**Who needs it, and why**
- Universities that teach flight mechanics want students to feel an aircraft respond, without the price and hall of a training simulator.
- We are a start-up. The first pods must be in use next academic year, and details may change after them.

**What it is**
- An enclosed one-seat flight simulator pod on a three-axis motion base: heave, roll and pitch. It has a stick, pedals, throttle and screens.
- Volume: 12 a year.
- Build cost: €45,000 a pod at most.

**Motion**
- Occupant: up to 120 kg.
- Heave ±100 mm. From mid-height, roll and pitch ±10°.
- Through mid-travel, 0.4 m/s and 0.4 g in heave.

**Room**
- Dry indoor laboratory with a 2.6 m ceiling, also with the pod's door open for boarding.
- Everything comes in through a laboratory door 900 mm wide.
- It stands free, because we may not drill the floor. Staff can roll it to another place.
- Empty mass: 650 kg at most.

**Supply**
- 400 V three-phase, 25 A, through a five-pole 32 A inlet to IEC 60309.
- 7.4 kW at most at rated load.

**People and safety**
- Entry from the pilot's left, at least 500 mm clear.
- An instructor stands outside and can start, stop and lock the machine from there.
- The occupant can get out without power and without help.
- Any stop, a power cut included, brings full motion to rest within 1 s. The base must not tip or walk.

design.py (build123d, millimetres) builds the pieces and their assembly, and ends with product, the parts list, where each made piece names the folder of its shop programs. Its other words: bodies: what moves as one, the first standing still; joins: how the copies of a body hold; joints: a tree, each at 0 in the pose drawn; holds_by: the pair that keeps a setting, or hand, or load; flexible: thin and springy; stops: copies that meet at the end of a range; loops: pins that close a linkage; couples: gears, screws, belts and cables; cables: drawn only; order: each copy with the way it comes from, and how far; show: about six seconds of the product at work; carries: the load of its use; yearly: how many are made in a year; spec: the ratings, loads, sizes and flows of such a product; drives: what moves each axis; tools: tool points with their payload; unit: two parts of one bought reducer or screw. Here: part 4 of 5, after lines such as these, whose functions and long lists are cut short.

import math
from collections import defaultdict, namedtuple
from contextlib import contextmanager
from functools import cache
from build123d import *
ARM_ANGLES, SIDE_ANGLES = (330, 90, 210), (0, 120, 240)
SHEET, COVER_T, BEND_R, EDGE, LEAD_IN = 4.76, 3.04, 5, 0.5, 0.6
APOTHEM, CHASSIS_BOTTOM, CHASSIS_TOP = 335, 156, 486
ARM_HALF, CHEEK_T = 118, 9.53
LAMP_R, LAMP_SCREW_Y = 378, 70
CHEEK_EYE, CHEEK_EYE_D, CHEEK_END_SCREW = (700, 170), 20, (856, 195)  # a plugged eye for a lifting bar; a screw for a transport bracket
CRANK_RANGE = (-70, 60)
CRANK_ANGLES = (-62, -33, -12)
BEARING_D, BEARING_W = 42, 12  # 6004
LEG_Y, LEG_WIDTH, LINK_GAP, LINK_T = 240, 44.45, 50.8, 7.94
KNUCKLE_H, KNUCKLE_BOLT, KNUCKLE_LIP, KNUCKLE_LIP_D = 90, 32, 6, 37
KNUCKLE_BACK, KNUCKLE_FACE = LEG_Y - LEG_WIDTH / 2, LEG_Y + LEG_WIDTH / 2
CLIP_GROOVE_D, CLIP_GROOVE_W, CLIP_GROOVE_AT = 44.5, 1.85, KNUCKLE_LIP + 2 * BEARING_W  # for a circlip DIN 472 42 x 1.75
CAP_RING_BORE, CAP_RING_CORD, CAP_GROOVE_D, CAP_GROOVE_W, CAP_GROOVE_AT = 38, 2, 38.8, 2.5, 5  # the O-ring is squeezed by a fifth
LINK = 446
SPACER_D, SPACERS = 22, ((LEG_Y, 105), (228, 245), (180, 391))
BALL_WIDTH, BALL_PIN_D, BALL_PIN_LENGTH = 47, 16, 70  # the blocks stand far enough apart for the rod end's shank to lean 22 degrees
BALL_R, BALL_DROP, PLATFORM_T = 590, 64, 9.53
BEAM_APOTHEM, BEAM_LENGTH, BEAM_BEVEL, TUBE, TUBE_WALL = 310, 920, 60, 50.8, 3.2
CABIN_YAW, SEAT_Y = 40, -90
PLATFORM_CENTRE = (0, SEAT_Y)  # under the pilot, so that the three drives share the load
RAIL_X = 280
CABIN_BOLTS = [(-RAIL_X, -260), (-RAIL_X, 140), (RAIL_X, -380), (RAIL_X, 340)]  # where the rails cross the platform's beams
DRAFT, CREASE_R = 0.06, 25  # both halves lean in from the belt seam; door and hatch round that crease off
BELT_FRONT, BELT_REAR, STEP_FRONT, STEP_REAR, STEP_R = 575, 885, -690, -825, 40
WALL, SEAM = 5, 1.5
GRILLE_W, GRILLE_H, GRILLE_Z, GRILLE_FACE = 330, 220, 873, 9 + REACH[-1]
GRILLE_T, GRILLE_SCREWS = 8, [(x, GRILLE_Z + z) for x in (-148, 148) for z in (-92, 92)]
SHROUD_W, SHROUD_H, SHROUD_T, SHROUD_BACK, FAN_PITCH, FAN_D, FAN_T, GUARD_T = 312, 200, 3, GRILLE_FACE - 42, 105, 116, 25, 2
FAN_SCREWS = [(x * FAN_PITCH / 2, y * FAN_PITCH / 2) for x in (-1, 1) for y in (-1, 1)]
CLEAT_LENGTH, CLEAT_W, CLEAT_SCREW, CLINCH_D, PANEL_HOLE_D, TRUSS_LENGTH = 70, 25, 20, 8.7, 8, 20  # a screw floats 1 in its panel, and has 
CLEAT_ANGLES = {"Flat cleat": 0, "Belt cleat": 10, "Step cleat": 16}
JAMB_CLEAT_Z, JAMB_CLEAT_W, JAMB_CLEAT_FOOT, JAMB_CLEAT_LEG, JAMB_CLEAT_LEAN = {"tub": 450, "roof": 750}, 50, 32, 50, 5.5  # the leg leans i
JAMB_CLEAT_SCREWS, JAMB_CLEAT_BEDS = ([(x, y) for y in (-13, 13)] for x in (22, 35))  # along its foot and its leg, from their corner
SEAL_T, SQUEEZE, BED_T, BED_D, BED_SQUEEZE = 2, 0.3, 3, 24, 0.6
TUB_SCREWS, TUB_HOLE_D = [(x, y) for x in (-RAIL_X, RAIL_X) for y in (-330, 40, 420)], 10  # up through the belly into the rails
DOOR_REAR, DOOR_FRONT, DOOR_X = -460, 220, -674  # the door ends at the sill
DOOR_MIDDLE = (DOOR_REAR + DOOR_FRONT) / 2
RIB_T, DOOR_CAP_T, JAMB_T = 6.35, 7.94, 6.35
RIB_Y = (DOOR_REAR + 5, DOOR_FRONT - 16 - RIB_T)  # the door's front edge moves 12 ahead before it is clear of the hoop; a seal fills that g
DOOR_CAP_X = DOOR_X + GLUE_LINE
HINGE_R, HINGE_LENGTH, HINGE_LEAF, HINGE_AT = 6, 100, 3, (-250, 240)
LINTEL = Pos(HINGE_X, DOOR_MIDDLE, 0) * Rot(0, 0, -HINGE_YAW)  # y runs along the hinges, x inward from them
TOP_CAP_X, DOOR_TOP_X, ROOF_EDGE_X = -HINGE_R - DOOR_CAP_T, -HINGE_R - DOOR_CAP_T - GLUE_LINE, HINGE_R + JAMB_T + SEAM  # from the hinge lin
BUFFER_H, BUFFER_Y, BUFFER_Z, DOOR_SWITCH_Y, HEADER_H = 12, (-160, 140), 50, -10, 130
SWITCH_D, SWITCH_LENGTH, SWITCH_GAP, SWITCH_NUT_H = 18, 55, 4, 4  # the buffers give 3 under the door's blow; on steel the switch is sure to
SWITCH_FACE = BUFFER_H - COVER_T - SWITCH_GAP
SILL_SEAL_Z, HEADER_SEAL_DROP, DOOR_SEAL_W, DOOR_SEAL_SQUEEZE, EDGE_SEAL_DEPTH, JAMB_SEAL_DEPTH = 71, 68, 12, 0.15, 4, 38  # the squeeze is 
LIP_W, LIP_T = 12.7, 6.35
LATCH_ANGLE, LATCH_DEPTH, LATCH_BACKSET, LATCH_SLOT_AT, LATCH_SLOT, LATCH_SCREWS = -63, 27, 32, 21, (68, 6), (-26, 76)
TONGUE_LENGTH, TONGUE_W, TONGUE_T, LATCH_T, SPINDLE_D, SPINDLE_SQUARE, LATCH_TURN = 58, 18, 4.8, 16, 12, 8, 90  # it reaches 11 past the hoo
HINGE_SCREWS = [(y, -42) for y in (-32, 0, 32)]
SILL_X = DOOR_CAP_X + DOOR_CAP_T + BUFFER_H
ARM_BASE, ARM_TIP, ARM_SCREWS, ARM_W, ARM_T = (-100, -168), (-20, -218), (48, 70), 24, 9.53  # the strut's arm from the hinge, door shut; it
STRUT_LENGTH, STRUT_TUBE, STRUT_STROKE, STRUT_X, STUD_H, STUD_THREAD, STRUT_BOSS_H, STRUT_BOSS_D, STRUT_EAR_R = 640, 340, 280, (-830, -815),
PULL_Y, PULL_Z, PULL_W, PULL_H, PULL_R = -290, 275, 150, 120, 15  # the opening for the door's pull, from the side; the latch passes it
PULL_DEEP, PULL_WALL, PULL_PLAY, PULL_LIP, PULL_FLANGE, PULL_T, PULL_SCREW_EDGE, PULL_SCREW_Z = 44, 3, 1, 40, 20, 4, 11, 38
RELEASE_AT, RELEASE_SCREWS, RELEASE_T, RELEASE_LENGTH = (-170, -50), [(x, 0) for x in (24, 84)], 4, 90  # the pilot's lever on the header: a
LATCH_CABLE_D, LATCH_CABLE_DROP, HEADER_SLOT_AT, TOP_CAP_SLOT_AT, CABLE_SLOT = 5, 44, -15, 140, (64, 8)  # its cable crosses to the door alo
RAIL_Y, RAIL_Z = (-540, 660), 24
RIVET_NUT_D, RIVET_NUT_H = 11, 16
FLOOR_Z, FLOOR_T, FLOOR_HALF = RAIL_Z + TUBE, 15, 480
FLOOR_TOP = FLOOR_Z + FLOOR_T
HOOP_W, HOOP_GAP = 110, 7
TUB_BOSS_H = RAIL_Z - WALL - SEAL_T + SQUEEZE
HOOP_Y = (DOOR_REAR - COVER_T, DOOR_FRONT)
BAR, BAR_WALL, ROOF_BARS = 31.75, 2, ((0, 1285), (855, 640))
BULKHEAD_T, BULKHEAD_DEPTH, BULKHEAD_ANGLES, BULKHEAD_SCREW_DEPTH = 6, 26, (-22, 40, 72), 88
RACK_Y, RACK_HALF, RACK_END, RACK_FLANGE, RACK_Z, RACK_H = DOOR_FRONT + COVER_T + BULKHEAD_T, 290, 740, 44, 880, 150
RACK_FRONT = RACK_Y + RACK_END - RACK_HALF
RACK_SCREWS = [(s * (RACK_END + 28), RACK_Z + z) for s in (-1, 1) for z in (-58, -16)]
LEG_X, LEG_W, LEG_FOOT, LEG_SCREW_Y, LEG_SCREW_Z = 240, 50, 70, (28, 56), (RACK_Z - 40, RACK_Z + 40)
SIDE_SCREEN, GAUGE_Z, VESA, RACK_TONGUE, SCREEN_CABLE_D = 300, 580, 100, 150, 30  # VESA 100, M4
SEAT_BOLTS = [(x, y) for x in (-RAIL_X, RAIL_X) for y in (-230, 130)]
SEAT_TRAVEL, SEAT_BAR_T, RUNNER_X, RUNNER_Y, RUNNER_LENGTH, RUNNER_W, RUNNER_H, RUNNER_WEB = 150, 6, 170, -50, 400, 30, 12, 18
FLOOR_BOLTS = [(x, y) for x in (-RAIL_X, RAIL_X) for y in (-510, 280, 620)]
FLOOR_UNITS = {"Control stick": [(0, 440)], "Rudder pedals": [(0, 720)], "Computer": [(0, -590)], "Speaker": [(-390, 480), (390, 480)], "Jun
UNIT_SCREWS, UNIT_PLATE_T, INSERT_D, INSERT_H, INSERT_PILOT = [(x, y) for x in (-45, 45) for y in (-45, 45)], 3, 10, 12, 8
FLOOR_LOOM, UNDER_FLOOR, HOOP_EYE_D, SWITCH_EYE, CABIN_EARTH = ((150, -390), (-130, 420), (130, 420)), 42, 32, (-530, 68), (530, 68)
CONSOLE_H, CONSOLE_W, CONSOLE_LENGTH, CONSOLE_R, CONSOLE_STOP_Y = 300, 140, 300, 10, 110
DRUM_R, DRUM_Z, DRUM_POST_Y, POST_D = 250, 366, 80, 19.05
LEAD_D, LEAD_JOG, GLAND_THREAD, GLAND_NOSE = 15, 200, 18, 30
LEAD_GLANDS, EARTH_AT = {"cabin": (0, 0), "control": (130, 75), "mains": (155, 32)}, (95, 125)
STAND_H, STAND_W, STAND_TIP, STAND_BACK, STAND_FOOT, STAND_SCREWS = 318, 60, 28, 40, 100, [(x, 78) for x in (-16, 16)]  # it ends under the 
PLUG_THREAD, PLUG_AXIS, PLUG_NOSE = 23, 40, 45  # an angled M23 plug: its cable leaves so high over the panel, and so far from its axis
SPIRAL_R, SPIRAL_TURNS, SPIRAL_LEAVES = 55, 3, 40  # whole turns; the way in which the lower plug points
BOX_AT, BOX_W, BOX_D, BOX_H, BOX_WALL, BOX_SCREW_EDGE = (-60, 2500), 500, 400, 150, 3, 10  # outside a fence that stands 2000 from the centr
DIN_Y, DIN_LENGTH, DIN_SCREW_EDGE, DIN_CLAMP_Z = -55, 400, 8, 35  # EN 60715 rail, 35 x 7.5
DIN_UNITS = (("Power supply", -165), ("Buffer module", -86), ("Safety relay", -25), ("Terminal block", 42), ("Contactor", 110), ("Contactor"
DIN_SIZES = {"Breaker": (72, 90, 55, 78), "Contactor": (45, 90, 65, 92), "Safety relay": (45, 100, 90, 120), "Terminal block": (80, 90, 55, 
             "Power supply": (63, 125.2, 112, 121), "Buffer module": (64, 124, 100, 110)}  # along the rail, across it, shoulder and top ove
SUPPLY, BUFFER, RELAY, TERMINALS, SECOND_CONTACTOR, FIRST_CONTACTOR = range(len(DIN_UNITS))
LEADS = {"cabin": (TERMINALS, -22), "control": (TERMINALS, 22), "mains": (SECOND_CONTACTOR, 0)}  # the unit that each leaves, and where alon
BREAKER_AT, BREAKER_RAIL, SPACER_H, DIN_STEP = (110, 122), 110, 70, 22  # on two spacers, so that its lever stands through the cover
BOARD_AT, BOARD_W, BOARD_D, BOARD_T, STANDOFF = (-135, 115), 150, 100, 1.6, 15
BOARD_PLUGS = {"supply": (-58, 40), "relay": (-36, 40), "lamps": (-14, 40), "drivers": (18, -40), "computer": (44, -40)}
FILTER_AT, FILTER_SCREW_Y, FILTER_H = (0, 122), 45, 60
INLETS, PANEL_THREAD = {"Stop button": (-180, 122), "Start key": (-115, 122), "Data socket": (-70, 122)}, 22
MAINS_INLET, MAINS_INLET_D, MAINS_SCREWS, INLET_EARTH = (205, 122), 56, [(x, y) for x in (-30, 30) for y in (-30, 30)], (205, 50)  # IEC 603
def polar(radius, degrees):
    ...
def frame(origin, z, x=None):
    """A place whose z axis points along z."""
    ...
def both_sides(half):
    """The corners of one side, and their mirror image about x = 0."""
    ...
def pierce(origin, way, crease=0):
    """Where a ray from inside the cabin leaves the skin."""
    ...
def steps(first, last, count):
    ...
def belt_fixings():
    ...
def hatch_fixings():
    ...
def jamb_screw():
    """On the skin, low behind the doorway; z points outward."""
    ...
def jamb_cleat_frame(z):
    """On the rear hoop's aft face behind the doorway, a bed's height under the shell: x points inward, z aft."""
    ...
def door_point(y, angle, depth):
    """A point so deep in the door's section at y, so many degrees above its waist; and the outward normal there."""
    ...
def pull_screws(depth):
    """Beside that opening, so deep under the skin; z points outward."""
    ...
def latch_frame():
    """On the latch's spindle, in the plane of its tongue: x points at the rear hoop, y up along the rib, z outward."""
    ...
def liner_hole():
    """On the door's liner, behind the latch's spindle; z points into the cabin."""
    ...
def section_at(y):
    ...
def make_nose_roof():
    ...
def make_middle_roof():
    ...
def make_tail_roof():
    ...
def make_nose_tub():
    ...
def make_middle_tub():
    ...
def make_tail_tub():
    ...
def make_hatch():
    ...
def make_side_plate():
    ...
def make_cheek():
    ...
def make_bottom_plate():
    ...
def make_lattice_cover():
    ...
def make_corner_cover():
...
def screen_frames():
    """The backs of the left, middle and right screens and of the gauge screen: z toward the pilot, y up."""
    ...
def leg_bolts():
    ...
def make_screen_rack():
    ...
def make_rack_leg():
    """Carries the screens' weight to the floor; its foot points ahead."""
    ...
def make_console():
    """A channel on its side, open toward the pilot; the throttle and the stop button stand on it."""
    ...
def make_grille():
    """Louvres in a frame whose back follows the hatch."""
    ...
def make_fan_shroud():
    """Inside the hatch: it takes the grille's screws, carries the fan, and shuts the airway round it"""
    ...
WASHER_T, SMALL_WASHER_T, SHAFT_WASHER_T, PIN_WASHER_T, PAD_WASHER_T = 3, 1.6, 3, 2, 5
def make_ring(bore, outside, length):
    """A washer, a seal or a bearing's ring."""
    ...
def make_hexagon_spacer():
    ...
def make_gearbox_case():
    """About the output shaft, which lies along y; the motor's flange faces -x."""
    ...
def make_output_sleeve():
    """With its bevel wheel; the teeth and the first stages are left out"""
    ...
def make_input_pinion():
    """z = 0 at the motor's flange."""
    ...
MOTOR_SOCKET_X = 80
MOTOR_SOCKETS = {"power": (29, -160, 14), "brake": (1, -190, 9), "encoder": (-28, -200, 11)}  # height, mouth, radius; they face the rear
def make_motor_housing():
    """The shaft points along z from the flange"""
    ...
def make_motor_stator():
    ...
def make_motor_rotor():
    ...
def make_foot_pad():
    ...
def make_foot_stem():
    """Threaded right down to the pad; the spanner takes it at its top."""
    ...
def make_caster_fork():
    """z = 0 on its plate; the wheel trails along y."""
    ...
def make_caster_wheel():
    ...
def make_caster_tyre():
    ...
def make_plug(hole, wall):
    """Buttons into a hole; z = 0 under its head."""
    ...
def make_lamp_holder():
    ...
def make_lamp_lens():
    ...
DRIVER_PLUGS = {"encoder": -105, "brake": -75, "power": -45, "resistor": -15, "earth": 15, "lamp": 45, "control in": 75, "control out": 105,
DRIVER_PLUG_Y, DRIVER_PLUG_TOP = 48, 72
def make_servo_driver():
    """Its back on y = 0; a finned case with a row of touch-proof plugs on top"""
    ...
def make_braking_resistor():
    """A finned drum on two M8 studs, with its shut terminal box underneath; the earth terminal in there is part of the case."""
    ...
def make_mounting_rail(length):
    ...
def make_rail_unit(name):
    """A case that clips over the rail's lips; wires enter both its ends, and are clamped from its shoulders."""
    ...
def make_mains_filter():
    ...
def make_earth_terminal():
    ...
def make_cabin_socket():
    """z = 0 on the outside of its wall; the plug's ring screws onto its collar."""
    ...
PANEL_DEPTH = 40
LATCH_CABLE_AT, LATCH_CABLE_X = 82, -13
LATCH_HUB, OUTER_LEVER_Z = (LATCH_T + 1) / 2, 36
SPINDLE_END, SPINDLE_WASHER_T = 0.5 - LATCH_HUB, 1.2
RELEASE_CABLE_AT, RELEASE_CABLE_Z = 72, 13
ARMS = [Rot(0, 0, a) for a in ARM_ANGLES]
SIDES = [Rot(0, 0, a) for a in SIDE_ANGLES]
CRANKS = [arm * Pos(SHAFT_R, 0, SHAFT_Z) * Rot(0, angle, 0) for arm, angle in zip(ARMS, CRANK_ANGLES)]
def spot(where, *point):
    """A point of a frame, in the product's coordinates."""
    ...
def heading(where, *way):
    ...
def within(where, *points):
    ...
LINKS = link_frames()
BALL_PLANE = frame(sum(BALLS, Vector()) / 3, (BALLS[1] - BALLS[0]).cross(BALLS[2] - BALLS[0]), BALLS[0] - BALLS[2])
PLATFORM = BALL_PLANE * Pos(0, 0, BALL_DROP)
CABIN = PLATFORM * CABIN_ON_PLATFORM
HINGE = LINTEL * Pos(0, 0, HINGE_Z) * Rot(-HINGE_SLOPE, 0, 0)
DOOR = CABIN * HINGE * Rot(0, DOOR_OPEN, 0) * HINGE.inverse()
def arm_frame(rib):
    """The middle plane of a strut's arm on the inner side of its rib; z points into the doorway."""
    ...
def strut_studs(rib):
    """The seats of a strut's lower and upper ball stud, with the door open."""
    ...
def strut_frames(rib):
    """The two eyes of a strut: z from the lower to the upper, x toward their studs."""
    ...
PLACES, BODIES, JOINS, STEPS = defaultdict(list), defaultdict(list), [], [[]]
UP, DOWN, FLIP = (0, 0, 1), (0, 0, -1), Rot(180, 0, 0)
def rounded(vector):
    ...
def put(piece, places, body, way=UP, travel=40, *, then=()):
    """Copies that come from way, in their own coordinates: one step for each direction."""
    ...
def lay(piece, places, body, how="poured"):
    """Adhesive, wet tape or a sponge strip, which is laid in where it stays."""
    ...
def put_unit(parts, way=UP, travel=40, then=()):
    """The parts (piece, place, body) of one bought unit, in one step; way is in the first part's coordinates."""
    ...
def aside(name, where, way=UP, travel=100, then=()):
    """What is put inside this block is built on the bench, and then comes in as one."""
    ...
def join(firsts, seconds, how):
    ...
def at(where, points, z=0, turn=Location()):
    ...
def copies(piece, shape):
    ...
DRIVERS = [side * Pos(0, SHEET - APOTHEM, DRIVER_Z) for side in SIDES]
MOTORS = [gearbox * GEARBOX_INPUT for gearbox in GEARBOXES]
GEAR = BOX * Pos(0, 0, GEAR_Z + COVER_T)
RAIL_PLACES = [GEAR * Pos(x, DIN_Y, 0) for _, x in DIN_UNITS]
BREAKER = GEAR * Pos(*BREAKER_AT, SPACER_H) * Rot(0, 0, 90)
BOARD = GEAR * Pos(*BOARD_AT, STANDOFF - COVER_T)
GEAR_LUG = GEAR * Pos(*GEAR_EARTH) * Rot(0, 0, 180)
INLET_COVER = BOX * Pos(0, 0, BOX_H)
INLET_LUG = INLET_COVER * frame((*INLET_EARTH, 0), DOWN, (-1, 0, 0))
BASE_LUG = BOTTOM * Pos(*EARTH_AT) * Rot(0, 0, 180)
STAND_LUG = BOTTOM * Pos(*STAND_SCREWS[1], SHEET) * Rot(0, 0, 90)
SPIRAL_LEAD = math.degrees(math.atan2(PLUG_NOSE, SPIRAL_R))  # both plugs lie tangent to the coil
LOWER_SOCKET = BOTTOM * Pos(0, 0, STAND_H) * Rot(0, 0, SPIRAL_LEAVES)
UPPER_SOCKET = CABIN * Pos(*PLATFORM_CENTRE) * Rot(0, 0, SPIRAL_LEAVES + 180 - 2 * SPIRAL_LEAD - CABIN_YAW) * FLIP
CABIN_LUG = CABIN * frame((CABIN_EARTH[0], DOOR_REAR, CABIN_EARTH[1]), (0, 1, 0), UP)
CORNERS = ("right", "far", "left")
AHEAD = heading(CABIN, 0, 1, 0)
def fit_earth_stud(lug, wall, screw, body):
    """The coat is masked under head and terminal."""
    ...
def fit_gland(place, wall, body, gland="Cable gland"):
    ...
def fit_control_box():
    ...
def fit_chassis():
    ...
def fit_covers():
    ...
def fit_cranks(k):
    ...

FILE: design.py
def fit_link(k):
    link, corner = LINKS[k], CORNERS[k]
    body, crank = f"{corner} link", f"{corner} crank"
    for name, s in (("first", 1), ("second", -1)):
        leg = link * frame((0, s * KNUCKLE_BACK, 0), (0, s, 0), UP)
        with aside(f"{corner} {name} knuckle", leg, travel=50):
            knuckle = put("Knuckle", leg, body)
            for z in (KNUCKLE_LIP, KNUCKLE_LIP + BEARING_W):
                put_unit([("Bearing outer ring", leg * Pos(0, 0, z), body), ("Bearing inner ring", leg * Pos(0, 0, z), crank)], travel=50)
            join(put("Circlip", leg * Pos(0, 0, CLIP_GROOVE_AT), body), knuckle, "snap")
        end = leg * Pos(0, 0, KNUCKLE_LIP + 2 * BEARING_W)
        put("Pin washer", end, crank)
        put("Screw M8x16", end * Pos(0, 0, PIN_WASHER_T), crank)
        with aside(f"{corner} {name} cap", leg):
            cap = put("Knuckle cap", leg * Pos(0, 0, LEG_WIDTH), body)
            seal = lay("Cap ring", leg * Pos(0, 0, LEG_WIDTH - CAP_GROOVE_AT), body, "opened")
        join(seal, cap + knuckle, "press")  # rubber, squeezed between groove and bore
    across = link * Plane.YZ.location
    ball = link * Pos(0, 0, LINK)

    def bolt(points):
        put("Screw M8x80", at(across, both_sides(points), -LINK_GAP / 2 - LINK_T, FLIP), body, travel=90)
        put("Lock nut M8", at(across, both_sides(points), LINK_GAP / 2 + LINK_T), body)

    with aside(f"{corner} arch", link, travel=110):
        put("Link plate", across * Pos(0, 0, -(LINK_GAP + LINK_T) / 2), body)
        put("Link spacer", at(across, both_sides(SPACERS), -LINK_GAP / 2), body)
        with aside(f"{corner} rod end", across):
            put_unit([("Rod end ball", ball, body), ("Rod end eye", BALL_PLANE * ARMS[k] * Pos(BALL_R, 0, 0), "platform")])
            pin = put("Ball pin", ball * frame((0, -BALL_PIN_LENGTH / 2, 0), (0, 1, 0)), body, travel=60)
            blocks = put("Ball block", [ball * frame((0, s * BALL_WIDTH / 2, 0), (0, -s, 0), UP) for s in (-1, 1)], body, DOWN)
            join(pin, blocks, "press")  # m6 in H7 is a tap fit; the blind seats shut the pin in
        put("Link plate", across * Pos(0, 0, (LINK_GAP + LINK_T) / 2), body)
        bolt(link_bolts()[:-2])
    bolt(link_bolts()[-2:])


def fit_platform():
    tips = [polar(BALL_R, a) for a in ARM_ANGLES]
    with aside("platform", PLATFORM):
        plate = put("Platform plate", PLATFORM, "platform")
        beams = put("Platform beam", [PLATFORM * side * Pos(0, -BEAM_APOTHEM, -TUBE / 2) for side in SIDES], "platform", DOWN)
        keepers = put("Rod end keeper", [PLATFORM * arm * Pos(BALL_R, 0, 0) for arm in ARMS], "platform", DOWN)
        pads = put("Pad", at(PLATFORM, on_platform(CABIN_BOLTS), PLATFORM_T), "platform")
        join(beams + keepers + pads, plate, "weld")  # fillets: stitched along the beams, and unbroken round their bevelled ends
    put("Washer M16", at(PLATFORM, tips, PLATFORM_T), "platform")
    put("Bolt M16x35", at(PLATFORM, tips, PLATFORM_T + WASHER_T), "platform")


def fit_frame():
    """The cabin's steel frame, MIG welded in a jig and coated."""
    places = at(CABIN, [(s * RAIL_X, 0) for s in (-1, 1)], RAIL_Z + TUBE / 2)
    rails = put("Door rail", places[0], "platform") + put("Rail", places[1], "platform")
    hoops = put("Rear hoop", CABIN, "platform", DOWN, 80, then=[AHEAD * -200]) + put("Front hoop", CABIN, "platform", DOWN, 80, then=[AHEAD * 500])
    join(hoops, rails, "weld")
    join(put("Roof bar", [CABIN * Pos(x, DOOR_MIDDLE, z) for x, z in ROOF_BARS], "platform", travel=120), hoops, "weld")
    join(put("Header", CABIN * LINTEL, "platform", travel=160) + put("Sill", CABIN, "platform", DOWN, 100), hoops, "weld")
    join(put("Jamb lip", CABIN * Plane.XZ.offset(LIP_W / 2 - DOOR_FRONT).location, "platform", UP, 10, then=[heading(CABIN, -1, 0, 0) * 400]), hoops[1:], "weld")
    for rib in (0, 1):
        join(put("Strut boss", strut_studs(rib)[0] * Pos(0, 0, -STRUT_BOSS_H), "platform"), [hoops[rib]], "weld")
    for tube, side in zip(rails, (-1, 1)):
        join(put("Tub boss", at(CABIN, [(x, y) for x, y in TUB_SCREWS if x * side > 0], RAIL_Z - TUB_BOSS_H), "platform", DOWN), [tube], "weld")
    for tube, place in zip(rails, places):  # each is upset behind the tube's wall, and drawn without its bulge
        join(put("Rivet nut", at(place, rail_nuts(), TUBE / 2 - RIVET_NUT_H), "platform"), [tube], "crimp")
    for hoop_name, y, eyes in zip(hoops, HOOP_Y, ([SWITCH_EYE], [(x, UNDER_FLOOR) for x, _ in FLOOR_LOOM[1:]])):  # rubber, buttoned over the edge
        join(put("Hoop grommet", [CABIN * frame((x, y, z), (0, 1, 0)) for x, z in eyes], "platform"), [hoop_name], "snap")
    fit_earth_stud(CABIN_LUG, COVER_T, "Screw M6x12", "platform")


ON_FLOOR = CABIN * Pos(0, 0, FLOOR_TOP)
CONSOLE_TOP = ON_FLOOR * Pos(*FLOOR_UNITS["Console"][0], CONSOLE_H)
SILL = CABIN * frame((SILL_X, 0, 0), (-1, 0, 0), (0, -1, 0))
RELEASE = HINGE * frame((HINGE_R + JAMB_T, *RELEASE_AT), (1, 0, 0), (0, 1, 0))
FAN = CABIN * Plane.XZ.offset(SHROUD_BACK).location * Pos(0, GRILLE_Z, 0) * FLIP


def fit_interior():
    put("Door buffer", at(SILL, [(-y, BUFFER_Z) for y in BUFFER_Y]), "platform")
    put("Door switch", SILL * Pos(-DOOR_SWITCH_Y, BUFFER_Z, 0), "platform", travel=SWITCH_LENGTH + 10)
    put("Switch nut", SILL * Pos(-DOOR_SWITCH_Y, BUFFER_Z, -JAMB_T) * FLIP, "platform", travel=SWITCH_LENGTH)
    put_unit([("Release case", CABIN * RELEASE, "platform"), ("Release lever", CABIN * RELEASE, "release")])
    put("Screw M5x10", at(CABIN * RELEASE, RELEASE_SCREWS, RELEASE_T), "platform")
    with aside("floor", CABIN, (0, 1, 0), 1400):
        put("Floor", CABIN * Pos(0, 0, FLOOR_Z), "platform")
        put("Wood insert", at(ON_FLOOR, floor_screws(), -INSERT_H), "platform")
    put("Screw M8x35", at(ON_FLOOR, FLOOR_BOLTS), "platform")
    put("Tread", CABIN, "platform", travel=60)
    put("Tapping screw 13", at(ON_FLOOR, tread_screws(), COVER_T), "platform")
    seat = ON_FLOOR * Pos(0, SEAT_Y, 0)
    put_unit([("Seat base", seat, "platform"), ("Seat", seat, "seat")], travel=30, then=[AHEAD * 1400])
    put("Screw M8x35", at(seat, SEAT_BOLTS, SEAT_BAR_T), "platform")
    for name, spots in FLOOR_UNITS.items():
        put(name, at(ON_FLOOR, spots), "platform", travel=60)
        for x, y in spots:
            put("Screw M5x16", at(ON_FLOOR * Pos(x, y), UNIT_SCREWS, SHEET if name == "Console" else UNIT_PLATE_T), "platform")
    put("Throttle", CONSOLE_TOP, "platform")
    put("Screw M5x8", at(CONSOLE_TOP, UNIT_SCREWS, UNIT_PLATE_T), "platform")
    put("Stop button", CONSOLE_TOP * Pos(0, CONSOLE_STOP_Y, 0), "platform", travel=50)
    put("Panel nut", CONSOLE_TOP * Pos(0, CONSOLE_STOP_Y, -SHEET) * FLIP, "platform", travel=50)
    join(put("Light strip", CABIN * Pos(ROOF_BARS[0][0], DOOR_MIDDLE, ROOF_BARS[0][1] - BAR / 2), "platform", DOWN, 110, then=[AHEAD * -800]), ["Roof bar-1"], "glue")
    middle, ahead = CABIN * Pos(0, RACK_Y - BULKHEAD_T / 2, 0), CABIN * frame((0, RACK_Y, 0), (0, 1, 0), (-1, 0, 0))
    for name, half in (("right", middle), ("left", middle * Rot(0, 0, 180))):
        with aside(f"{name} bulkhead", CABIN, (0, 1, 0), 40):
            join(put("Bulkhead", half, "platform"), lay("Bulkhead trim", half, "platform", "opened"), "glue")
    put("Screw M6x20", at(ahead, [*both_sides(bulkhead_screws()), *RACK_SCREWS], DOOR_FRONT - RACK_Y, FLIP), "platform", travel=50, then=[heading(CABIN, *UP) * 1200])
    put("Washer M6", at(ahead, both_sides(bulkhead_screws())), "platform")
    put("Lock nut M6", at(ahead, both_sides(bulkhead_screws()), SMALL_WASHER_T), "platform")
    with aside("screens", CABIN, (0, 1, 0)):
        put("Screen rack", CABIN, "platform")
        put("Rack leg", at(CABIN, [(s * LEG_X, RACK_FRONT + COVER_T) for s in (-1, 1)]), "platform", (0, 1, 0))
        put("Screw M6x16", at(ahead, leg_bolts(), RACK_FRONT - RACK_Y, FLIP), "platform")
        put("Lock nut M6", at(ahead, leg_bolts(), RACK_FRONT + 2 * COVER_T - RACK_Y), "platform")
        for name, back in zip(("View", "View", "View", "Gauge"), screen_frames()):
            put_unit([(f"{name} screen", CABIN * back, "platform"), (f"{name} screen glass", CABIN * back, "platform")], travel=12)
            put("Screw M4x10", at(CABIN * back, [(x * VESA / 2, y * VESA / 2) for x in (-1, 1) for y in (-1, 1)], -COVER_T, FLIP), "platform")
    put("Lock nut M6", at(ahead, RACK_SCREWS, COVER_T), "platform")
    put("Tapping screw 13", at(ON_FLOOR, leg_screws(), COVER_T), "platform")


def bond_shell(half):
    """Roof or tub from its three formings, on its forming tools; each joint is backed while it lies open."""
    middle = put(f"Middle {half}", CABIN, "platform")
    for section, end, way in (("Nose", "Front", 1), ("Tail", "Rear", -1)):
        outer = put(f"{section} {half}", CABIN, "platform", (0, way, 0))
        backing = lay(f"{end} {half} backing", CABIN, "platform")
        join(outer, middle, "glue")  # methacrylate, sanded flush
        join(backing, outer + middle + lay(f"{end} {half} channel", CABIN, "platform", "wound"), "glue")


def fit_cleat(fixing, half, then=()):
    """With its clinch nut, a rubber washer, and a wet bed for roof or tub. The screw of the panel that it holds locates it while the bed sets."""
    name, cleat = next(name for name, angle in CLEAT_ANGLES.items() if angle == fixing.angle), CABIN * fixing.cleat
    with aside(f"{name.lower()} {len(PLACES[name]) + 1}", cleat, DOWN, then=then):
        strap = put(name, cleat, "platform")
        join(put("Clinch nut", cleat * Pos(CLEAT_SCREW, 0, -COVER_T) * FLIP, "platform"), strap, "press")
        put("Sealing washer", cleat * Pos(CLEAT_SCREW, 0, 0), "platform")
        bed = lay("Cleat bed", cleat * Rot(0, -fixing.angle, 0) * Pos(-CLEAT_SCREW, 0, 0), "platform")
    join(bed, [*strap, f"{section_at(fixing.cleat.position.Y)} {half}-1"], "glue")


def fit_jamb_cleat(half):
    """Handed in through the doorway with two wet beds. Its screws locate it while these set, and free tub or roof from the frame again."""
    z = JAMB_CLEAT_Z[half]
    cleat = CABIN * jamb_cleat_frame(z)
    way_out = [spot(cleat, 2 * HOOP_W, 0, 0), *within(CABIN, (-700, DOOR_MIDDLE, z), (-1200, DOOR_MIDDLE, z))]
    with aside(f"{half} jamb cleat", cleat, (1, 0, 0), 2 * HOOP_W, [b - a for a, b in zip(way_out, way_out[1:])]):
        angle = put("Jamb cleat", cleat, "platform")
        beds = lay("Cleat bed", at(cleat * Rot(0, JAMB_CLEAT_LEAN - 90, 0), JAMB_CLEAT_BEDS), "platform")
    join(beds, [*angle, f"Tail {half}-1"], "glue")
    put("Screw M5x6, thread lock", at(cleat, JAMB_CLEAT_SCREWS, COVER_T), "platform")


def screw_down(seats):
    put("Sealing washer", [CABIN * seat for seat in seats], "platform")
    put("Truss screw", [CABIN * seat * Pos(0, 0, SEAL_T) for seat in seats], "platform")


def fit_cabin():
    """Tub, frame and fittings. While the roof is off, it is lifted by its roof bars."""
    bond_shell("tub")
    fit_gland(UPPER_SOCKET, WALL, "platform", "Cabin socket")
    put("Sealing washer", at(CABIN, TUB_SCREWS, WALL - SQUEEZE), "platform")
    with aside("interior", CABIN, travel=900):
        with aside("frame", CABIN):
            fit_frame()
        fit_interior()
        join(lay("Doorway seal", CABIN, "platform", "wound"), ["Rear hoop-1", "Front hoop-1"], "glue")
    screw_down(at(Location(), TUB_SCREWS, SQUEEZE, FLIP))
    inside = CABIN * jamb_screw() * Pos(0, 0, SQUEEZE - WALL) * FLIP
    screw_down([jamb_screw() * Pos(0, 0, -SQUEEZE)])
    put("Sealing washer", inside, "platform")
    put("Lock nut M6", inside * Pos(0, 0, SEAL_T), "platform")


def close_cabin():
    """The roof is lowered with its cleats hanging on slack screws; tightened from outside, these draw the beds onto the tub. From then on the belt screws and a jamb cleat hold the roof.
    The hatch is taped in its opening, and its cleats are handed in through the doorway and screwed to it."""
    join(lay("Long belt seal", CABIN, "platform", "wound") + lay("Short belt seal", CABIN, "platform", "wound"), ["Tail tub-1"], "glue")
    with aside("roof", CABIN, travel=800):
        bond_shell("roof")
        for fixing in belt_fixings():
            fit_cleat(fixing, "tub")
        screw_down([fixing.seat for fixing in belt_fixings()])
    for half in JAMB_CLEAT_Z:
        fit_jamb_cleat(half)
    with aside("hatch", CABIN, (0, -1, 0), 150):
        join(put("Hatch", CABIN, "platform"), lay("Hatch seal", CABIN, "platform", "wound"), "glue")
        with aside("fan", FAN):
            put("Fan shroud", CABIN, "platform")
            put("Fan", FAN, "platform")
            put("Fan guard", FAN * Pos(0, 0, FAN_T), "platform")
            put("Tapping screw 38", at(FAN, FAN_SCREWS, FAN_T + GUARD_T), "platform", travel=50)
        put("Grille", CABIN, "platform", (0, -1, 0))
        put("Tapping screw 38", at(CABIN * Plane.XZ.offset(GRILLE_FACE).location, GRILLE_SCREWS), "platform", travel=50)
    for fixing in hatch_fixings():
        way_out = [spot(CABIN * fixing.cleat, 0, 0, -100), *within(CABIN, (0, -680, 600), (-480, -620, 600), (-480, DOOR_MIDDLE, 600), (-1200, DOOR_MIDDLE, 600))]
        fit_cleat(fixing, "roof" if fixing.seat.position.Z > BELT_REAR else "tub", [b - a for a, b in zip(way_out, way_out[1:])])
        screw_down([fixing.seat])


def fit_latch():
    """It goes in and comes out through the pull's opening."""
    latch, start = DOOR * latch_frame(), latch_frame() * Pos(0, sum(LATCH_SCREWS) / 2, 0)
    behind_opening = pierce((-560, PULL_Y, PULL_Z), (-1, 0, 0), CREASE_R) + Vector(LATCH_DEPTH, 0, 0)
    put_unit([("Latch case", latch, "door"), ("Latch tongue", latch, "latch")], (-1, 0, 0), 10,
             [heading(DOOR, *(behind_opening - spot(start, -10, 0, 0))), heading(DOOR, -200, 0, 0)])
    put("Sunk screw M5x16", [DOOR * place for place in latch_screws()], "door")
    put("Outer lever", latch, "latch", travel=80)
    put("Spindle washer", latch * Pos(0, 0, -LATCH_HUB) * FLIP, "latch", travel=60)
    put("Screw M5x12", latch * Pos(0, 0, -LATCH_HUB - SPINDLE_WASHER_T) * FLIP, "latch", travel=60)
    join(put("Liner plug", DOOR * liner_hole(), "door"), ["Door liner-1"], "snap")  # rubber, buttoned through the liner
    put("Door pull", DOOR, "door", (-1, 0, 0), 120)
    put("Tapping screw 13", [DOOR * seat for seat in pull_screws(1 - PULL_T)], "door")


def fit_door():
    leaves, target = [HINGE * Pos(0, y, 0) for y in HINGE_AT], DOOR * frame((DOOR_CAP_X + DOOR_CAP_T, DOOR_SWITCH_Y, BUFFER_Z), (1, 0, 0), (0, 1, 0))
    middle = (RIB_Y[0] + RIB_Y[1] + RIB_T) / 2
    for place, steel in ((SILL * Pos(-middle, SILL_SEAL_Z, 0), "Sill-1"), (CABIN * HINGE * frame((HINGE_R, 0, -HEADER_SEAL_DROP), (-1, 0, 0), (0, 1, 0)), "Header-1")):
        join(put("Straight seal", place, "platform"), [steel], "glue")
    join(put("Jamb seal", CABIN, "platform", (-1, 0, 0), 300), ["Rear hoop-1"], "glue")
    with aside("door", CABIN, (-1, 0, 0), 200):
        ribs = put("Rear rib", DOOR, "door") + put("Front rib", DOOR, "door")
        caps = put("Top cap", DOOR * LINTEL, "door", (1, 0, 0)) + put("Bottom cap", DOOR, "door", (1, 0, 0))
        join(ribs, caps, "weld")  # TIG, inside the corners
        for sheet in ("Door liner", "Door skin"):
            join(put(sheet, DOOR, "door", (-1, 0, 0), 330), ribs + caps, "glue")
        fit_latch()
        put("Switch target", target, "door")
        put("Screw M4x10", at(target, target_screws(), COVER_T), "door")
        join(put("Edge seal", DOOR, "door", (0, 1, 0)), ribs[1:], "glue")
        for leaf in leaves:
            put_unit([("Door leaf", DOOR * leaf, "door"), ("Frame leaf", CABIN * leaf, "platform")], (1, 0, 0))
            put("Screw M5x10", [DOOR * leaf * frame((HINGE_LEAF - HINGE_R, y, z), (1, 0, 0)) for y, z in HINGE_SCREWS], "door", travel=15)
    put("Screw M5x10", [CABIN * leaf * frame((HINGE_R - HINGE_LEAF, y, z), (-1, 0, 0)) for leaf in leaves for y, z in HINGE_SCREWS], "platform", travel=15)
    for rib, name in enumerate(("rear", "front")):
        (lower, upper), (tube, rod), arm = strut_studs(rib), strut_frames(rib), DOOR * arm_frame(rib)
        with aside(f"{name} strut", lower, travel=30):
            put_unit([("Strut tube", tube, f"{name} strut tube"), ("Strut rod", rod, f"{name} strut rod"), ("Ball stud", lower, "platform"), ("Ball stud", upper, "door")])
            put("Strut arm", arm, "door", DOWN)
        put("Screw M6x16", at(arm, [(x, 0) for x in ARM_SCREWS], ARM_T / 2), "door")


def lay_out():
    """Every screw in a tapped hole gets medium thread locker."""
    fit_chassis()
    fit_covers()
    for k in range(3):
        fit_cranks(k)
        fit_link(k)
    fit_platform()
    with aside("cabin", CABIN):
        fit_cabin()
    put("Pad washer", at(CABIN, CABIN_BOLTS, FLOOR_Z), "platform", travel=1400)
    put("Bolt M12x30", at(CABIN, CABIN_BOLTS, FLOOR_Z + PAD_WASHER_T), "platform", travel=1400)
    put("Spiral plug", LOWER_SOCKET, "base", then=[(0, -900, 0)])
    put("Spiral plug", UPPER_SOCKET, "platform", travel=80, then=[(0, -900, 0)])
    close_cabin()
    fit_door()
    fit_control_box()


# ================================================================ Cables
def run(d, corners, body):
    """Points and directions along straights with round corners."""
    points, marks = [Vector(c) for c in corners], []
    ways, lengths = [(b - a).normalized() for a, b in zip(points, points[1:])], [(b - a).length for a, b in zip(points, points[1:])]
    turns = [0, *[math.tan(math.radians(a.get_angle(b)) / 2) for a, b in zip(ways, ways[1:])], 0]
    for k in range(1, len(points) - 1):
        setback = turns[k] and turns[k] * min(7 * d, lengths[k - 1] / (turns[k - 1] + turns[k]), lengths[k] / (turns[k] + turns[k + 1]))
        a, b = ways[k - 1], ways[k]
        middle = [(points[k] + (b - a) * (setback / (2 + (a + b).length)), (a + b).normalized())] * (a.get_angle(b) > 60)
        marks += [(points[k] - a * setback, a), *middle, (points[k] + b * setback, b)]
    marks = [(points[0], ways[0]), *marks, (points[-1], ways[-1])]
    return [[body, rounded(p), rounded(way)] for k, (p, way) in enumerate(marks) if k == 0 or (p - marks[k - 1][0]).length > 1]


def cable(d, *corners, body="base", finish="black rubber"):
    return {"d": d, "finish": finish, "through": run(d, corners, body)}


def rising(point, z):
    """A terminal that faces up, and the first corner above it."""
    return [Vector(point), Vector(*tuple(point)[:2], z)]


EARTH_WIRE, SIGNAL_WIRE = "#9ac820 plastic", "grey plastic"


def driver_plug(side, name, z):
    """A plug on the driver of one side, and the corner at height z over it."""
    return rising(spot(DRIVERS[side], DRIVER_PLUGS[name], DRIVER_PLUG_Y, DRIVER_PLUG_TOP), z)

def drive_cables(k):
    """Each motor is served by the driver on the side next to its sockets."""
    arm, n = ARMS[k], (k + 1) % 3
    socket = {name: spot(MOTORS[k], MOTOR_SOCKET_X, y, z) for name, (y, z, _) in MOTOR_SOCKETS.items()}

    def plug(name, z):
        return driver_plug(n, name, z)[::-1]

    def behind(name, r):
        return spot(arm, r, MOTOR_SOCKET_X, socket[name].Z)

    def from_drum(y):
        return within(arm, (DRUM_R - 60, y, DRUM_Z - 8), (DRUM_R - 120, y, DRUM_Z - 8))

    return [cable(10, socket["power"], behind("power", 340), *plug("power", 385), finish="#e07818 plastic"),
            cable(7, socket["encoder"], behind("encoder", 320), spot(SIDES[n], -175, -235, 290), spot(SIDES[n], -150, -245, 365), *plug("encoder", 365), finish="green plastic"),
            cable(6, socket["brake"], behind("brake", 330), spot(SIDES[n], -140, -235, 315), *plug("brake", 365)),
            cable(7, *from_drum(-6), *plug("resistor", 400)),
            cable(4, *from_drum(8), *plug("earth", 390), finish=EARTH_WIRE),
            cable(5, *driver_plug(k, "lamp", 345), *within(arm, (250, -120, 345), (LAMP_R, -75, 400), (LAMP_R, 0, 440), (LAMP_R, 0, CHASSIS_TOP + COVER_T)))]


CHAIN_Z = {"control": 415, "mains": 445}


def chain_cables():
    """Mains and control lead are looped on from the first driver to the second and the third."""
    def link(name, side, x, y):
        z, onward = CHAIN_Z[name], (side + 1) % 3
        return cable(LEAD_D, *driver_plug(side, f"{name} out", z), spot(SIDES[side], x, y, z), spot(SIDES[onward], x - 60, y, z), *driver_plug(onward, f"{name} in", z)[::-1])

    earth = within(BASE_LUG, (20, 0, 2.5), (45, 0, 2.5), (45, 0, 215))
    return [*[link(name, side, x, y) for name, x, y in (("control", 50, -105), ("mains", 75, -125)) for side in (1, 2)],
            cable(4, *earth, *driver_plug(1, "mains in", earth[-1].Z)[::-1], finish=EARTH_WIRE),
            cable(4, *within(STAND_LUG, (20, 0, 2.5), (EARTH_AT[1] - STAND_SCREWS[1][1], 0, 2.5)), *earth[1::-1], finish=EARTH_WIRE)]


def terminal(unit, side, shift=0, z=DIN_CLAMP_Z, out=25):
    """In the near (-1) or far (1) end of a unit on the rail, and the first corner so far out from it."""
    end = DIN_SIZES[DIN_UNITS[unit][0]][1] / 2
    return within(RAIL_PLACES[unit], (shift, side * end, z), (shift, side * (end + out), z))


def lead(name, *onward):
    """From the control box over the floor, in between two arms, and up through a gland in the bottom plate."""
    unit, shift = LEADS[name]
    (start, _), (x, y), floor, near = terminal(unit, -1, shift), LEAD_GLANDS[name], LEAD_D / 2, BOX_AT[1] - BOX_D / 2
    return cable(LEAD_D, start, (start.X, near - 90, start.Z), (start.X, near - 220, floor), (start.X + LEAD_JOG, near - 420, floor), (start.X + LEAD_JOG, 480, floor), (x + 120, y + 190, 60), (x, y, 60),
                 (x, y, CHASSIS_BOTTOM - SHEET - GLAND_NOSE), (x, y, CHASSIS_BOTTOM + GLAND_THREAD), *onward)


def leads():
    return [lead("cabin", spot(LOWER_SOCKET, 0, 0, -GLAND_THREAD)),
            *[lead(name, (*LEAD_GLANDS[name], z), *driver_plug(1, f"{name} in", z)[::-1]) for name, z in CHAIN_Z.items()]]


def box_cables():
    def link(d, first, second, *between, finish=SIGNAL_WIRE):
        return cable(d, *first, *within(GEAR, *between), *second[::-1], finish=finish)

    def on_filter(x, y, z):
        return within(GEAR * Pos(*FILTER_AT), (x, y, FILTER_H), (x, y, z))

    def on_board(name, z):
        return within(BOARD, (*BOARD_PLUGS[name], BOARD_T), (*BOARD_PLUGS[name], z - STANDOFF + COVER_T))

    def behind(name, z):
        return rising(spot(INLET_COVER, *INLETS[name], COVER_T - PANEL_DEPTH), spot(GEAR, 0, 0, z).Z)

    end, high = DIN_SIZES["Breaker"][1] / 2, 42
    inlet = spot(INLET_COVER, MAINS_INLET[0] - MAINS_INLET_D / 2, MAINS_INLET[1], -25)
    pin = rising(spot(INLET_COVER, *MAINS_INLET, COVER_T - PANEL_DEPTH), BOX_H - 70)
    cover, gear = within(INLET_LUG, (20, 0, 2.5), (45, 0, 2.5), (45, 0, 70)), within(GEAR_LUG, (20, 0, 2.5), (35, 0, 2.5), (35, 0, 30))
    return [cable(10, inlet, spot(BREAKER, 0, -end, high)),
            link(10, within(BREAKER, (0, end, high)), on_filter(25, 0, SPACER_H + high), finish="black rubber"),
            link(10, on_filter(-5, -20, 110), terminal(FIRST_CONTACTOR, -1, out=50), (-5, 30, 110), (222, 25, 70), (222, -150, DIN_CLAMP_Z), finish="black rubber"),
            *[link(4, terminal(FIRST_CONTACTOR, 1, x, out=30 + x), terminal(SECOND_CONTACTOR, 1, -x, out=30 + x), finish=colour) for x, colour in ((-10, "grey plastic"), (0, "black plastic"), (10, "brown plastic"))],
            link(7, on_filter(-35, -20, 95), terminal(SUPPLY, 1, z=95, out=40), finish="black rubber"),
            link(7, on_filter(-22, -20, 102), terminal(TERMINALS, 1, 32, 45, 45), finish="black rubber"),
            link(5, terminal(SUPPLY, -1, z=85), terminal(BUFFER, -1, -15, 85)),
            link(5, terminal(BUFFER, -1, 15, 75), terminal(RELAY, -1, -10, 75, 37)),
            link(7, terminal(RELAY, -1, 0, 16), terminal(TERMINALS, -1, -10, 16, 30)),
            *[link(4, terminal(RELAY, 1, 15, z, 20), terminal(unit, 1, 0, z - 20, 25)) for unit, z in ((SECOND_CONTACTOR, 74), (FIRST_CONTACTOR, 80))],
            link(6, on_board("supply", 45), terminal(BUFFER, 1, -15, 45)),
            link(6, on_board("relay", 55), terminal(RELAY, 1, -12, 55)),
            link(6, on_board("lamps", 65), terminal(TERMINALS, 1, -30, 45), (-100, 55, 65)),
            link(6, on_board("drivers", 38), terminal(TERMINALS, 1, -18, 25, 30), (-70, 30, 38)),
            link(6, on_board("computer", 38), terminal(TERMINALS, 1, -6, 25, 45), (-55, 45, 38)),
            *[link(6, behind(name, 75), terminal(TERMINALS, 1, shift, 48, out), (-60, out + 15, 75)) for name, shift, out in (("Stop button", -18, 30), ("Start key", -6, 38), ("Data socket", 6, 46))],
            cable(4, *pin, *cover[::-1], finish=EARTH_WIRE),
            cable(4, *cover, *gear[::-1], finish=EARTH_WIRE),
            cable(4, *gear, *terminal(TERMINALS, 1, 20, 30, 45)[::-1], finish=EARTH_WIRE)]


def unit_point(name, x, y, z, copy=0):
    """A point of a unit on the cabin's floor, in the cabin's coordinates."""
    return Vector(*FLOOR_UNITS[name][copy], FLOOR_TOP) + Vector(x, y, z)


def spiral_cable():
    """Mains, earth, stop circuit, RS-485 and Ethernet in one spiral cable, plugged in at both ends. All its turns lie between lattice and belly, where nothing is near them;
    over 255 of heave their pitch goes from 30 to 100. The lower turns are drawn fast to the base and the upper to the cabin"""
    turn = 360 * (SPIRAL_TURNS + 1) - 2 * SPIRAL_LEAD

    def point(angle):
        """On a circle in the plane of the lower plug, on one in that of the upper, and so far from one to the other; both ends run out level."""
        lower, upper = (spot(socket, PLUG_NOSE + polar(SPIRAL_R, a)[1], SPIRAL_R - polar(SPIRAL_R, a)[0], PLUG_AXIS) for socket, a in ((LOWER_SOCKET, angle), (UPPER_SOCKET, turn - angle)))
        rise = math.hypot(angle, 20) - math.hypot(turn - angle, 20)
        return lower + (upper - lower) * (1 + rise / (math.hypot(turn, 20) - 20)) / 2

    angles = [*steps(0, turn / 2 - 35, 12), *steps(turn / 2 + 35, turn, 12)]
    return {"d": LEAD_D, "finish": "black rubber", "through": [["base" if a < turn / 2 else "platform", rounded(point(a)), rounded((point(a + 0.5) - point(a - 0.5)).normalized())] for a in angles]}


def latch_cable():
    """A push-pull cable. It runs along the hinge line from the header's slot to the top cap's, so the door's swing bends it only gently; then down inside the door."""
    gap = [(HINGE_R + JAMB_T + 4, HEADER_SLOT_AT - 30), (HINGE_R - 4, HEADER_SLOT_AT + 30)]
    near = [*within(RELEASE, *[(RELEASE_CABLE_AT + x, 0, RELEASE_CABLE_Z) for x in (-38, 0, 20)]), *within(HINGE, *[(x, y, -LATCH_CABLE_DROP) for x, y in gap])]
    far = [*within(HINGE, (4 - HINGE_R, TOP_CAP_SLOT_AT - 30, -LATCH_CABLE_DROP), (TOP_CAP_X - 7, TOP_CAP_SLOT_AT + 45, -LATCH_CABLE_DROP)),
           *[door_point(y, angle, LATCH_DEPTH)[0] for y, angle in ((150, 64), (150, 52), (70, 40), (-40, 25), (-150, 10), (-260, -5), (-360, -20), (-405, -35))],
           *within(latch_frame(), *[(LATCH_CABLE_X, y, 0) for y in (LATCH_CABLE_AT + 25, LATCH_CABLE_AT, 25)])]
    ends = [[[body, rounded(spot(where, *hub)), rounded(heading(where, *way))]]
            for body, where, hub, way in (("release", CABIN * RELEASE, (8, 8, RELEASE_CABLE_Z), (1, 0, 0)), ("latch", DOOR * latch_frame(), (-TONGUE_W / 2, 0, 0), (0, -1, 0)))]
    return {"d": LATCH_CABLE_D, "finish": "black plastic", "through": ends[0] + run(LATCH_CABLE_D, within(CABIN, *near), "platform") + run(LATCH_CABLE_D, within(DOOR, *far), "door") + ends[1]}


def cabin_cable(d, *corners):
    return cable(d, *within(CABIN, *corners), body="platform")


def under_floor(side, k):
    """From the rear hole in the floor, through the front hoop, and up the left (-1) or right (1) front hole; k is its place in the bundle."""
    (dx, dz), (hx, hy), (fx, fy) = polar(7.5, 72 * k), FLOOR_LOOM[0], FLOOR_LOOM[1 + (side > 0)]
    z = UNDER_FLOOR + dz
    return [(hx + dx, hy - 14, 190), (hx + dx, hy - 14, z), (fx + dx, 120, z), (fx + dx, fy + dz, z), (fx + dx, fy + dz, 150)]


def cabin_cables():
    computer = lambda x: [unit_point("Computer", x, 33, 190 - FLOOR_TOP), unit_point("Computer", x, 90, 190 - FLOOR_TOP)]
    box = lambda x, z: rising(unit_point("Junction box", x, 0, 110), z)
    feed = unit_point("Junction box", -80, FLOOR_LOOM[0][1] - FLOOR_UNITS["Junction box"][0][1], 70)
    cables = [cabin_cable(LEAD_D, *[(*PLATFORM_CENTRE, z) for z in (GLAND_THREAD, FLOOR_Z - 4)], (*FLOOR_LOOM[0], UNDER_FLOOR - 6), (*FLOOR_LOOM[0], feed.Z), feed)]
    cables += [cabin_cable(d, *box(x, z), *rising(unit_point("Computer", x + 100, 0, 260), z)[::-1]) for d, x, z in ((7, 20, 410), (6, -10, 395))]
    for k, (back, side) in enumerate(zip(screen_frames(), (-1, 1, 1, -1))):
        behind = spot(back, 0, 4, -60)
        cables.append(cabin_cable(7, *computer(135 - 20 * k), *under_floor(side, k), (side * 300, 570, 170), (side * 300, RACK_FRONT + 70, 400), (behind.X, behind.Y, behind.Z - 130), behind, spot(back, 0, 4, 0)))
    left, middle, right, gauge = [[spot(back, 0, -9, z) for z in (-35, 0)] for back in screen_frames()]
    cables.append(cabin_cable(6, *box(-70, 260), *under_floor(1, 0), (290, 570, 190), (290, RACK_FRONT + 35, 380), (0, RACK_FRONT + 35, RACK_Z - 120), *middle))
    cables += [cabin_cable(5, *middle[::-1], *[(side * (RACK_HALF + 15), RACK_FRONT + 35, RACK_Z - 9)] * abs(side), *screen) for side, screen in ((-1, left), (1, right), (0, gauge))]
    for k, side in enumerate((-1, 1)):
        cables.append(cabin_cable(5, *computer(50 - 20 * k), *under_floor(side, 4), *[unit_point("Speaker", -side * x, 0, 150 - FLOOR_TOP, k) for x in (130, 70)]))
    cables += [cabin_cable(4, *computer(10), *under_floor(1, 3), *[unit_point("Control stick", 0, y, 150 - FLOOR_TOP) for y in (100, 50)]),
               cabin_cable(4, *computer(-10), *under_floor(-1, 2), *[unit_point("Rudder pedals", 0, y, 150 - FLOOR_TOP) for y in (-160, -90)]),
               cabin_cable(4, *rising(unit_point("Computer", 140, 0, 260), 420), *[unit_point("Console", 0, y, CONSOLE_H + 25) for y in (-200, -52)]),
               cabin_cable(6, *box(50, 260), *[unit_point("Console", 0, CONSOLE_STOP_Y, CONSOLE_H - z) for z in (130, PANEL_DEPTH)]),
               cabin_cable(5, *box(-50, 250), (330, -500, 250), (0, -520, 110), (-400, -545, 130), (SWITCH_EYE[0], -545, 110), (SWITCH_EYE[0], -490, SWITCH_EYE[1]),
                           (SWITCH_EYE[0], -400, SWITCH_EYE[1]), (SWITCH_EYE[0], DOOR_SWITCH_Y, BUFFER_Z), (SILL_X + SWITCH_LENGTH - SWITCH_FACE, DOOR_SWITCH_Y, BUFFER_Z)),
               cabin_cable(5, *box(0, 300), (330, -800, 420), *[(x, FAN_T / 2 - SHROUD_BACK + y, GRILLE_Z - z) for x, y, z in ((90, 35, 190), (40, 0, 120), (40, 0, 60))]),
               cabin_cable(5, *box(70, 280), (780, DOOR_REAR + 12, 420), (850, DOOR_REAR + 12, 760), (740, DOOR_REAR + 12, 1080), (450, DOOR_REAR + 12, 1250), (0, DOOR_REAR + 12, ROOF_BARS[0][1] - BAR / 2 - 3),
                           (0, DOOR_MIDDLE - 300, ROOF_BARS[0][1] - BAR / 2 - 3))]
    earth = within(CABIN_LUG, (20, 0, 2.5), (70, 0, 2.5))
    return [*cables, cable(4, *earth, *within(CABIN, *[unit_point("Junction box", x, 0, 70) for x in (130, 80)]), body="platform", finish=EARTH_WIRE)]


# ================================================================ The product
STEEL, C45, ALUMINIUM, SHEET_ALUMINIUM = "mild steel S235", "steel C45", "aluminium 6061-T6", "aluminium 5052-H32"
BLACK, BLACKENED, ZINC = "#232425 paint", "blackened steel", "zinc steel"
WHITE, VIOLET, LILAC, YELLOW = "#f0eef1 plastic", "#6a62d8 paint", "#a9a4e0 paint", "#e6c832 paint"
GEARBOX = "helical-bevel gearbox 40:1, 600 N m, hollow shaft 35, for a 130 servo flange"
MOTOR = "AC servo motor 400 V 2 kW, 9.55 N m, 2000 rpm, with 24 V 12 N m brake and multi-turn absolute encoder"
FOOT, CASTER, LAMP = "levelling foot M20 x 180, pad 70", "swivel castor 120, polyurethane, 300 kg", "red LED warning lamp 24 V 3 W"
ROD_END, BUTT_HINGE = "high-misalignment female rod end M16, bore 16, 22 degrees, with spacers to a width of 47", "constant-torque butt hinge 100 x 110, 8 N m"
STRUT = "gas spring 250 N, damped both ways, 640 long, stroke 280, with 10 mm ball studs"
VIEW_SCREEN, GAUGE_SCREEN = "monitor 24 inch 12 V 25 W, VESA 100", "touch monitor 15.6 inch 12 V 12 W, VESA 100"
BACKING, SPONGE = "glass mat tape 60 x 3, laid wet in structural adhesive", "self-adhesive sponge rubber strip 3 x 2, from the roll"
LATCH = "mortise cam latch, backset 32, 8 square follower, with a detent at both ends and an inlet for a push-pull cable"
RELEASE_UNIT, SEAT = "quarter-turn lever with a push-pull cable of 5 x 2300", "bucket seat with four-point harness, on double-locking slides of 150 with cross bars"
CHANNEL = "self-adhesive rubber channel 16 x 13 for sheet of 3, with flared lips, from the roll"
PITCH = {4: 0.7, 5: 0.8, 6: 1, 8: 1.25, 16: 2, 20: 2.5}


def made(name, material, finish, **more):
    return {name: {"folder": name.lower().replace(" ", "_"), "material": material, "finish": finish, **more}}


def bought(name, finish, material, grams, threads=None):
    return {"bought": name, "finish": finish, "material": material, "grams": grams, **({"threads": threads} if threads else {})}


def standard(name, finish=ZINC):
    return {"bought": name, "finish": finish}


def threaded(d, starts, run, pitch=None, male=True):
    return [{"male": male, "d": d, "pitch": pitch or PITCH[d], "from": rounded(p), "to": rounded(Vector(p) + Vector(run))} for p in starts]


def tapped(d, starts, run, pitch=None):
    return threaded(d, starts, run, pitch, False)


PANEL_UNIT = threaded(PANEL_THREAD, [(0, 0, 0)], (0, 0, -12), 1.5)
VESA_THREADS = tapped(4, [(x * VESA / 2, y * VESA / 2, 0) for x in (-1, 1) for y in (-1, 1)], (0, 0, 10))


def axis_of(where, way=(0, 1, 0)):
    return {"at": rounded(where.position), "axis": rounded(heading(where, *way))}


def arm_joints(k):
    corner = CORNERS[k]
    return [{"name": f"{corner} crank", "type": "hinge", "on": "base", "moves": f"{corner} crank", **axis_of(CRANKS[k]), "range": [end - CRANK_ANGLES[k] for end in CRANK_RANGE]},
            {"name": f"{corner} rotor", "type": "hinge", "on": "base", "moves": f"{corner} rotor", **axis_of(MOTORS[k], UP)},
            {"name": f"{corner} link", "type": "hinge", "on": f"{corner} crank", "moves": f"{corner} link", **axis_of(LINKS[k])}]


def strut_joints(rib):
    name, eye = ("rear", "front")[rib], strut_frames(rib)[0]
    return [{"name": f"{name} strut ball", "type": "ball", "on": "platform", "moves": f"{name} strut tube", **axis_of(eye, (1, 0, 0))},
            {"name": f"{name} strut", "type": "slide", "on": f"{name} strut tube", "moves": f"{name} strut rod", **axis_of(eye, UP), "range": [-STRUT_STROKE, 0]}]


def cranks_to(*angles, seconds=1):
    return {"move": {f"{corner} crank": angle - drawn for corner, angle, drawn in zip(CORNERS, angles, CRANK_ANGLES)}, "seconds": seconds}


lay_out()

if __name__ == "__main__":
    assembly = Compound(children=[
        *copies("Side plate", make_side_plate()),  # Side plate
        *copies("Cheek", make_cheek()),  # Cheek
        *copies("Bottom plate", make_bottom_plate()),  # Bottom plate
        *copies("Lattice cover", make_lattice_cover()),  # Lattice cover
        *copies("Corner cover", make_corner_cover()),  # Corner cover
        *copies("Slope cover", make_slope_cover()),  # Slope cover
        *copies("Inlet cover", make_inlet_cover()),  # Inlet cover
        *copies("Gear plate", make_gear_plate()),  # Gear plate
        *copies("Socket stand", make_socket_stand()),  # Socket stand
        *copies("Sole", make_sole()),  # Sole
        *copies("Bearer", make_bearer()),  # Bearer
        *copies("Foot nut", make_foot_nut()),  # Foot nut
        *copies("Foot collar", make_foot_collar()),  # Foot collar
        *copies("Cheek stay", make_cheek_stay()),  # Cheek stay
        *copies("Drum post", make_drum_post()),  # Drum post
        *copies("Controller board", make_controller_board()),  # Controller board
        *copies("Crank shaft", make_crank_shaft()),  # Crank shaft
        *copies("Hub", make_hub()),  # Hub
        *copies("Crank", make_crank()),  # Crank
        *copies("Crank pin", make_crank_pin()),  # Crank pin
        *copies("Knuckle", make_knuckle()),  # Knuckle
        *copies("Knuckle cap", make_knuckle_cap()),  # Knuckle cap
        *copies("Link plate", make_link_plate()),  # Link plate
        *copies("Link spacer", make_link_spacer()),  # Link spacer
        *copies("Ball block", make_ball_block()),  # Ball block
        *copies("Platform plate", make_platform_plate()),  # Platform plate
        *copies("Platform beam", make_platform_beam()),  # Platform beam
        *copies("Rod end keeper", make_rod_end_keeper()),  # Rod end keeper
        *copies("Nose tub", make_nose_tub()),  # Nose tub
        *copies("Middle tub", make_middle_tub()),  # Middle tub
        *copies("Tail tub", make_tail_tub()),  # Tail tub
        *copies("Nose roof", make_nose_roof()),  # Nose roof
        *copies("Middle roof", make_middle_roof()),  # Middle roof
        *copies("Tail roof", make_tail_roof()),  # Tail roof
        *copies("Hatch", make_hatch()),  # Hatch
        *copies("Grille", make_grille()),  # Grille
        *copies("Fan shroud", make_fan_shroud()),  # Fan shroud
        *copies("Flat cleat", make_flat_cleat()),  # Flat cleat
        *copies("Belt cleat", make_belt_cleat()),  # Belt cleat
        *copies("Step cleat", make_step_cleat()),  # Step cleat
        *copies("Jamb cleat", make_jamb_cleat()),  # Jamb cleat
        *copies("Rail", make_rail()),  # Rail
        *copies("Door rail", make_door_rail()),  # Door rail
        *copies("Pad", make_pad()),  # Pad
        *copies("Rear hoop", make_rear_hoop()),  # Rear hoop
        *copies("Front hoop", make_front_hoop()),  # Front hoop
        *copies("Roof bar", make_roof_bar()),  # Roof bar
        *copies("Header", make_header()),  # Header
        *copies("Sill", make_sill()),  # Sill
        *copies("Jamb lip", make_jamb_lip()),  # Jamb lip
        *copies("Strut boss", make_strut_boss()),  # Strut boss
        *copies("Tub boss", make_tub_boss()),  # Tub boss
        *copies("Floor", make_floor()),  # Floor
        *copies("Tread", make_tread()),  # Tread
        *copies("Bulkhead", make_bulkhead()),  # Bulkhead
        *copies("Screen rack", make_screen_rack()),  # Screen rack
        *copies("Rack leg", make_rack_leg()),  # Rack leg
        *copies("Console", make_console()),  # Console
        *copies("Door skin", make_door_skin()),  # Door skin
        *copies("Door liner", make_door_liner()),  # Door liner
        *copies("Rear rib", make_rear_rib()),  # Rear rib
        *copies("Front rib", make_front_rib()),  # Front rib
        *copies("Top cap", make_top_cap()),  # Top cap
        *copies("Bottom cap", make_bottom_cap()),  # Bottom cap
        *copies("Strut arm", make_strut_arm()),  # Strut arm
        *copies("Door pull", make_door_pull()),  # Door pull
        *copies("Switch target", make_switch_target()),  # Switch target
        *copies("Gearbox case", make_gearbox_case()),  # Gearbox case
        *copies("Output sleeve", make_output_sleeve()),  # Output sleeve
        *copies("Input pinion", make_input_pinion()),  # Input pinion
        *copies("Pinion bearing", make_ring(35, 62, 24)),  # Pinion bearing
        *copies("Output bearing", make_ring(55, 90, 23)),  # Output bearing
        *copies("Output seal", make_ring(54.3, 72.2, 8)),  # Output seal
        *copies("Motor housing", make_motor_housing()),  # Motor housing
        *copies("Motor stator", make_motor_stator()),  # Motor stator
        *copies("Motor rotor", make_motor_rotor()),  # Motor rotor
        *copies("Motor front bearing", make_ring(25, 52, 15)),  # Motor front bearing
        *copies("Motor rear bearing", make_ring(20, 47, 14)),  # Motor rear bearing
        *copies("Motor brake", make_ring(20.1, 96, 40)),  # Motor brake
        *copies("Motor encoder", make_ring(9.1, 48, 22)),  # Motor encoder
        *copies("Foot pad", make_foot_pad()),  # Foot pad
        *copies("Foot stem", make_foot_stem()),  # Foot stem
        *copies("Cheek plug", make_plug(CHEEK_EYE_D, CHEEK_T)),  # Cheek plug
        *copies("Caster fork", make_caster_fork()),  # Caster fork
        *copies("Caster wheel", make_caster_wheel()),  # Caster wheel
        *copies("Caster tyre", make_caster_tyre()),  # Caster tyre
        *copies("Lamp holder", make_lamp_holder()),  # Lamp holder
        *copies("Lamp lens", make_lamp_lens()),  # Lamp lens
        *copies("Servo driver", make_servo_driver()),  # Servo driver
        *copies("Braking resistor", make_braking_resistor()),  # Braking resistor
        *copies("Mounting rail", make_mounting_rail(DIN_LENGTH)),  # Mounting rail
        *copies("Breaker rail", make_mounting_rail(BREAKER_RAIL)),  # Breaker rail
        *copies("Hexagon spacer", make_hexagon_spacer()),  # Hexagon spacer
        *copies("Breaker", make_rail_unit("Breaker")),  # Breaker
        *copies("Contactor", make_rail_unit("Contactor")),  # Contactor
        *copies("Safety relay", make_rail_unit("Safety relay")),  # Safety relay
        *copies("Power supply", make_rail_unit("Power supply")),  # Power supply
        *copies("Buffer module", make_rail_unit("Buffer module")),  # Buffer module
        *copies("Terminal block", make_rail_unit("Terminal block")),  # Terminal block
        *copies("Mains filter", make_mains_filter()),  # Mains filter
        *copies("Earth terminal", make_earth_terminal()),  # Earth terminal
        *copies("Cabin socket", make_cabin_socket()),  # Cabin socket
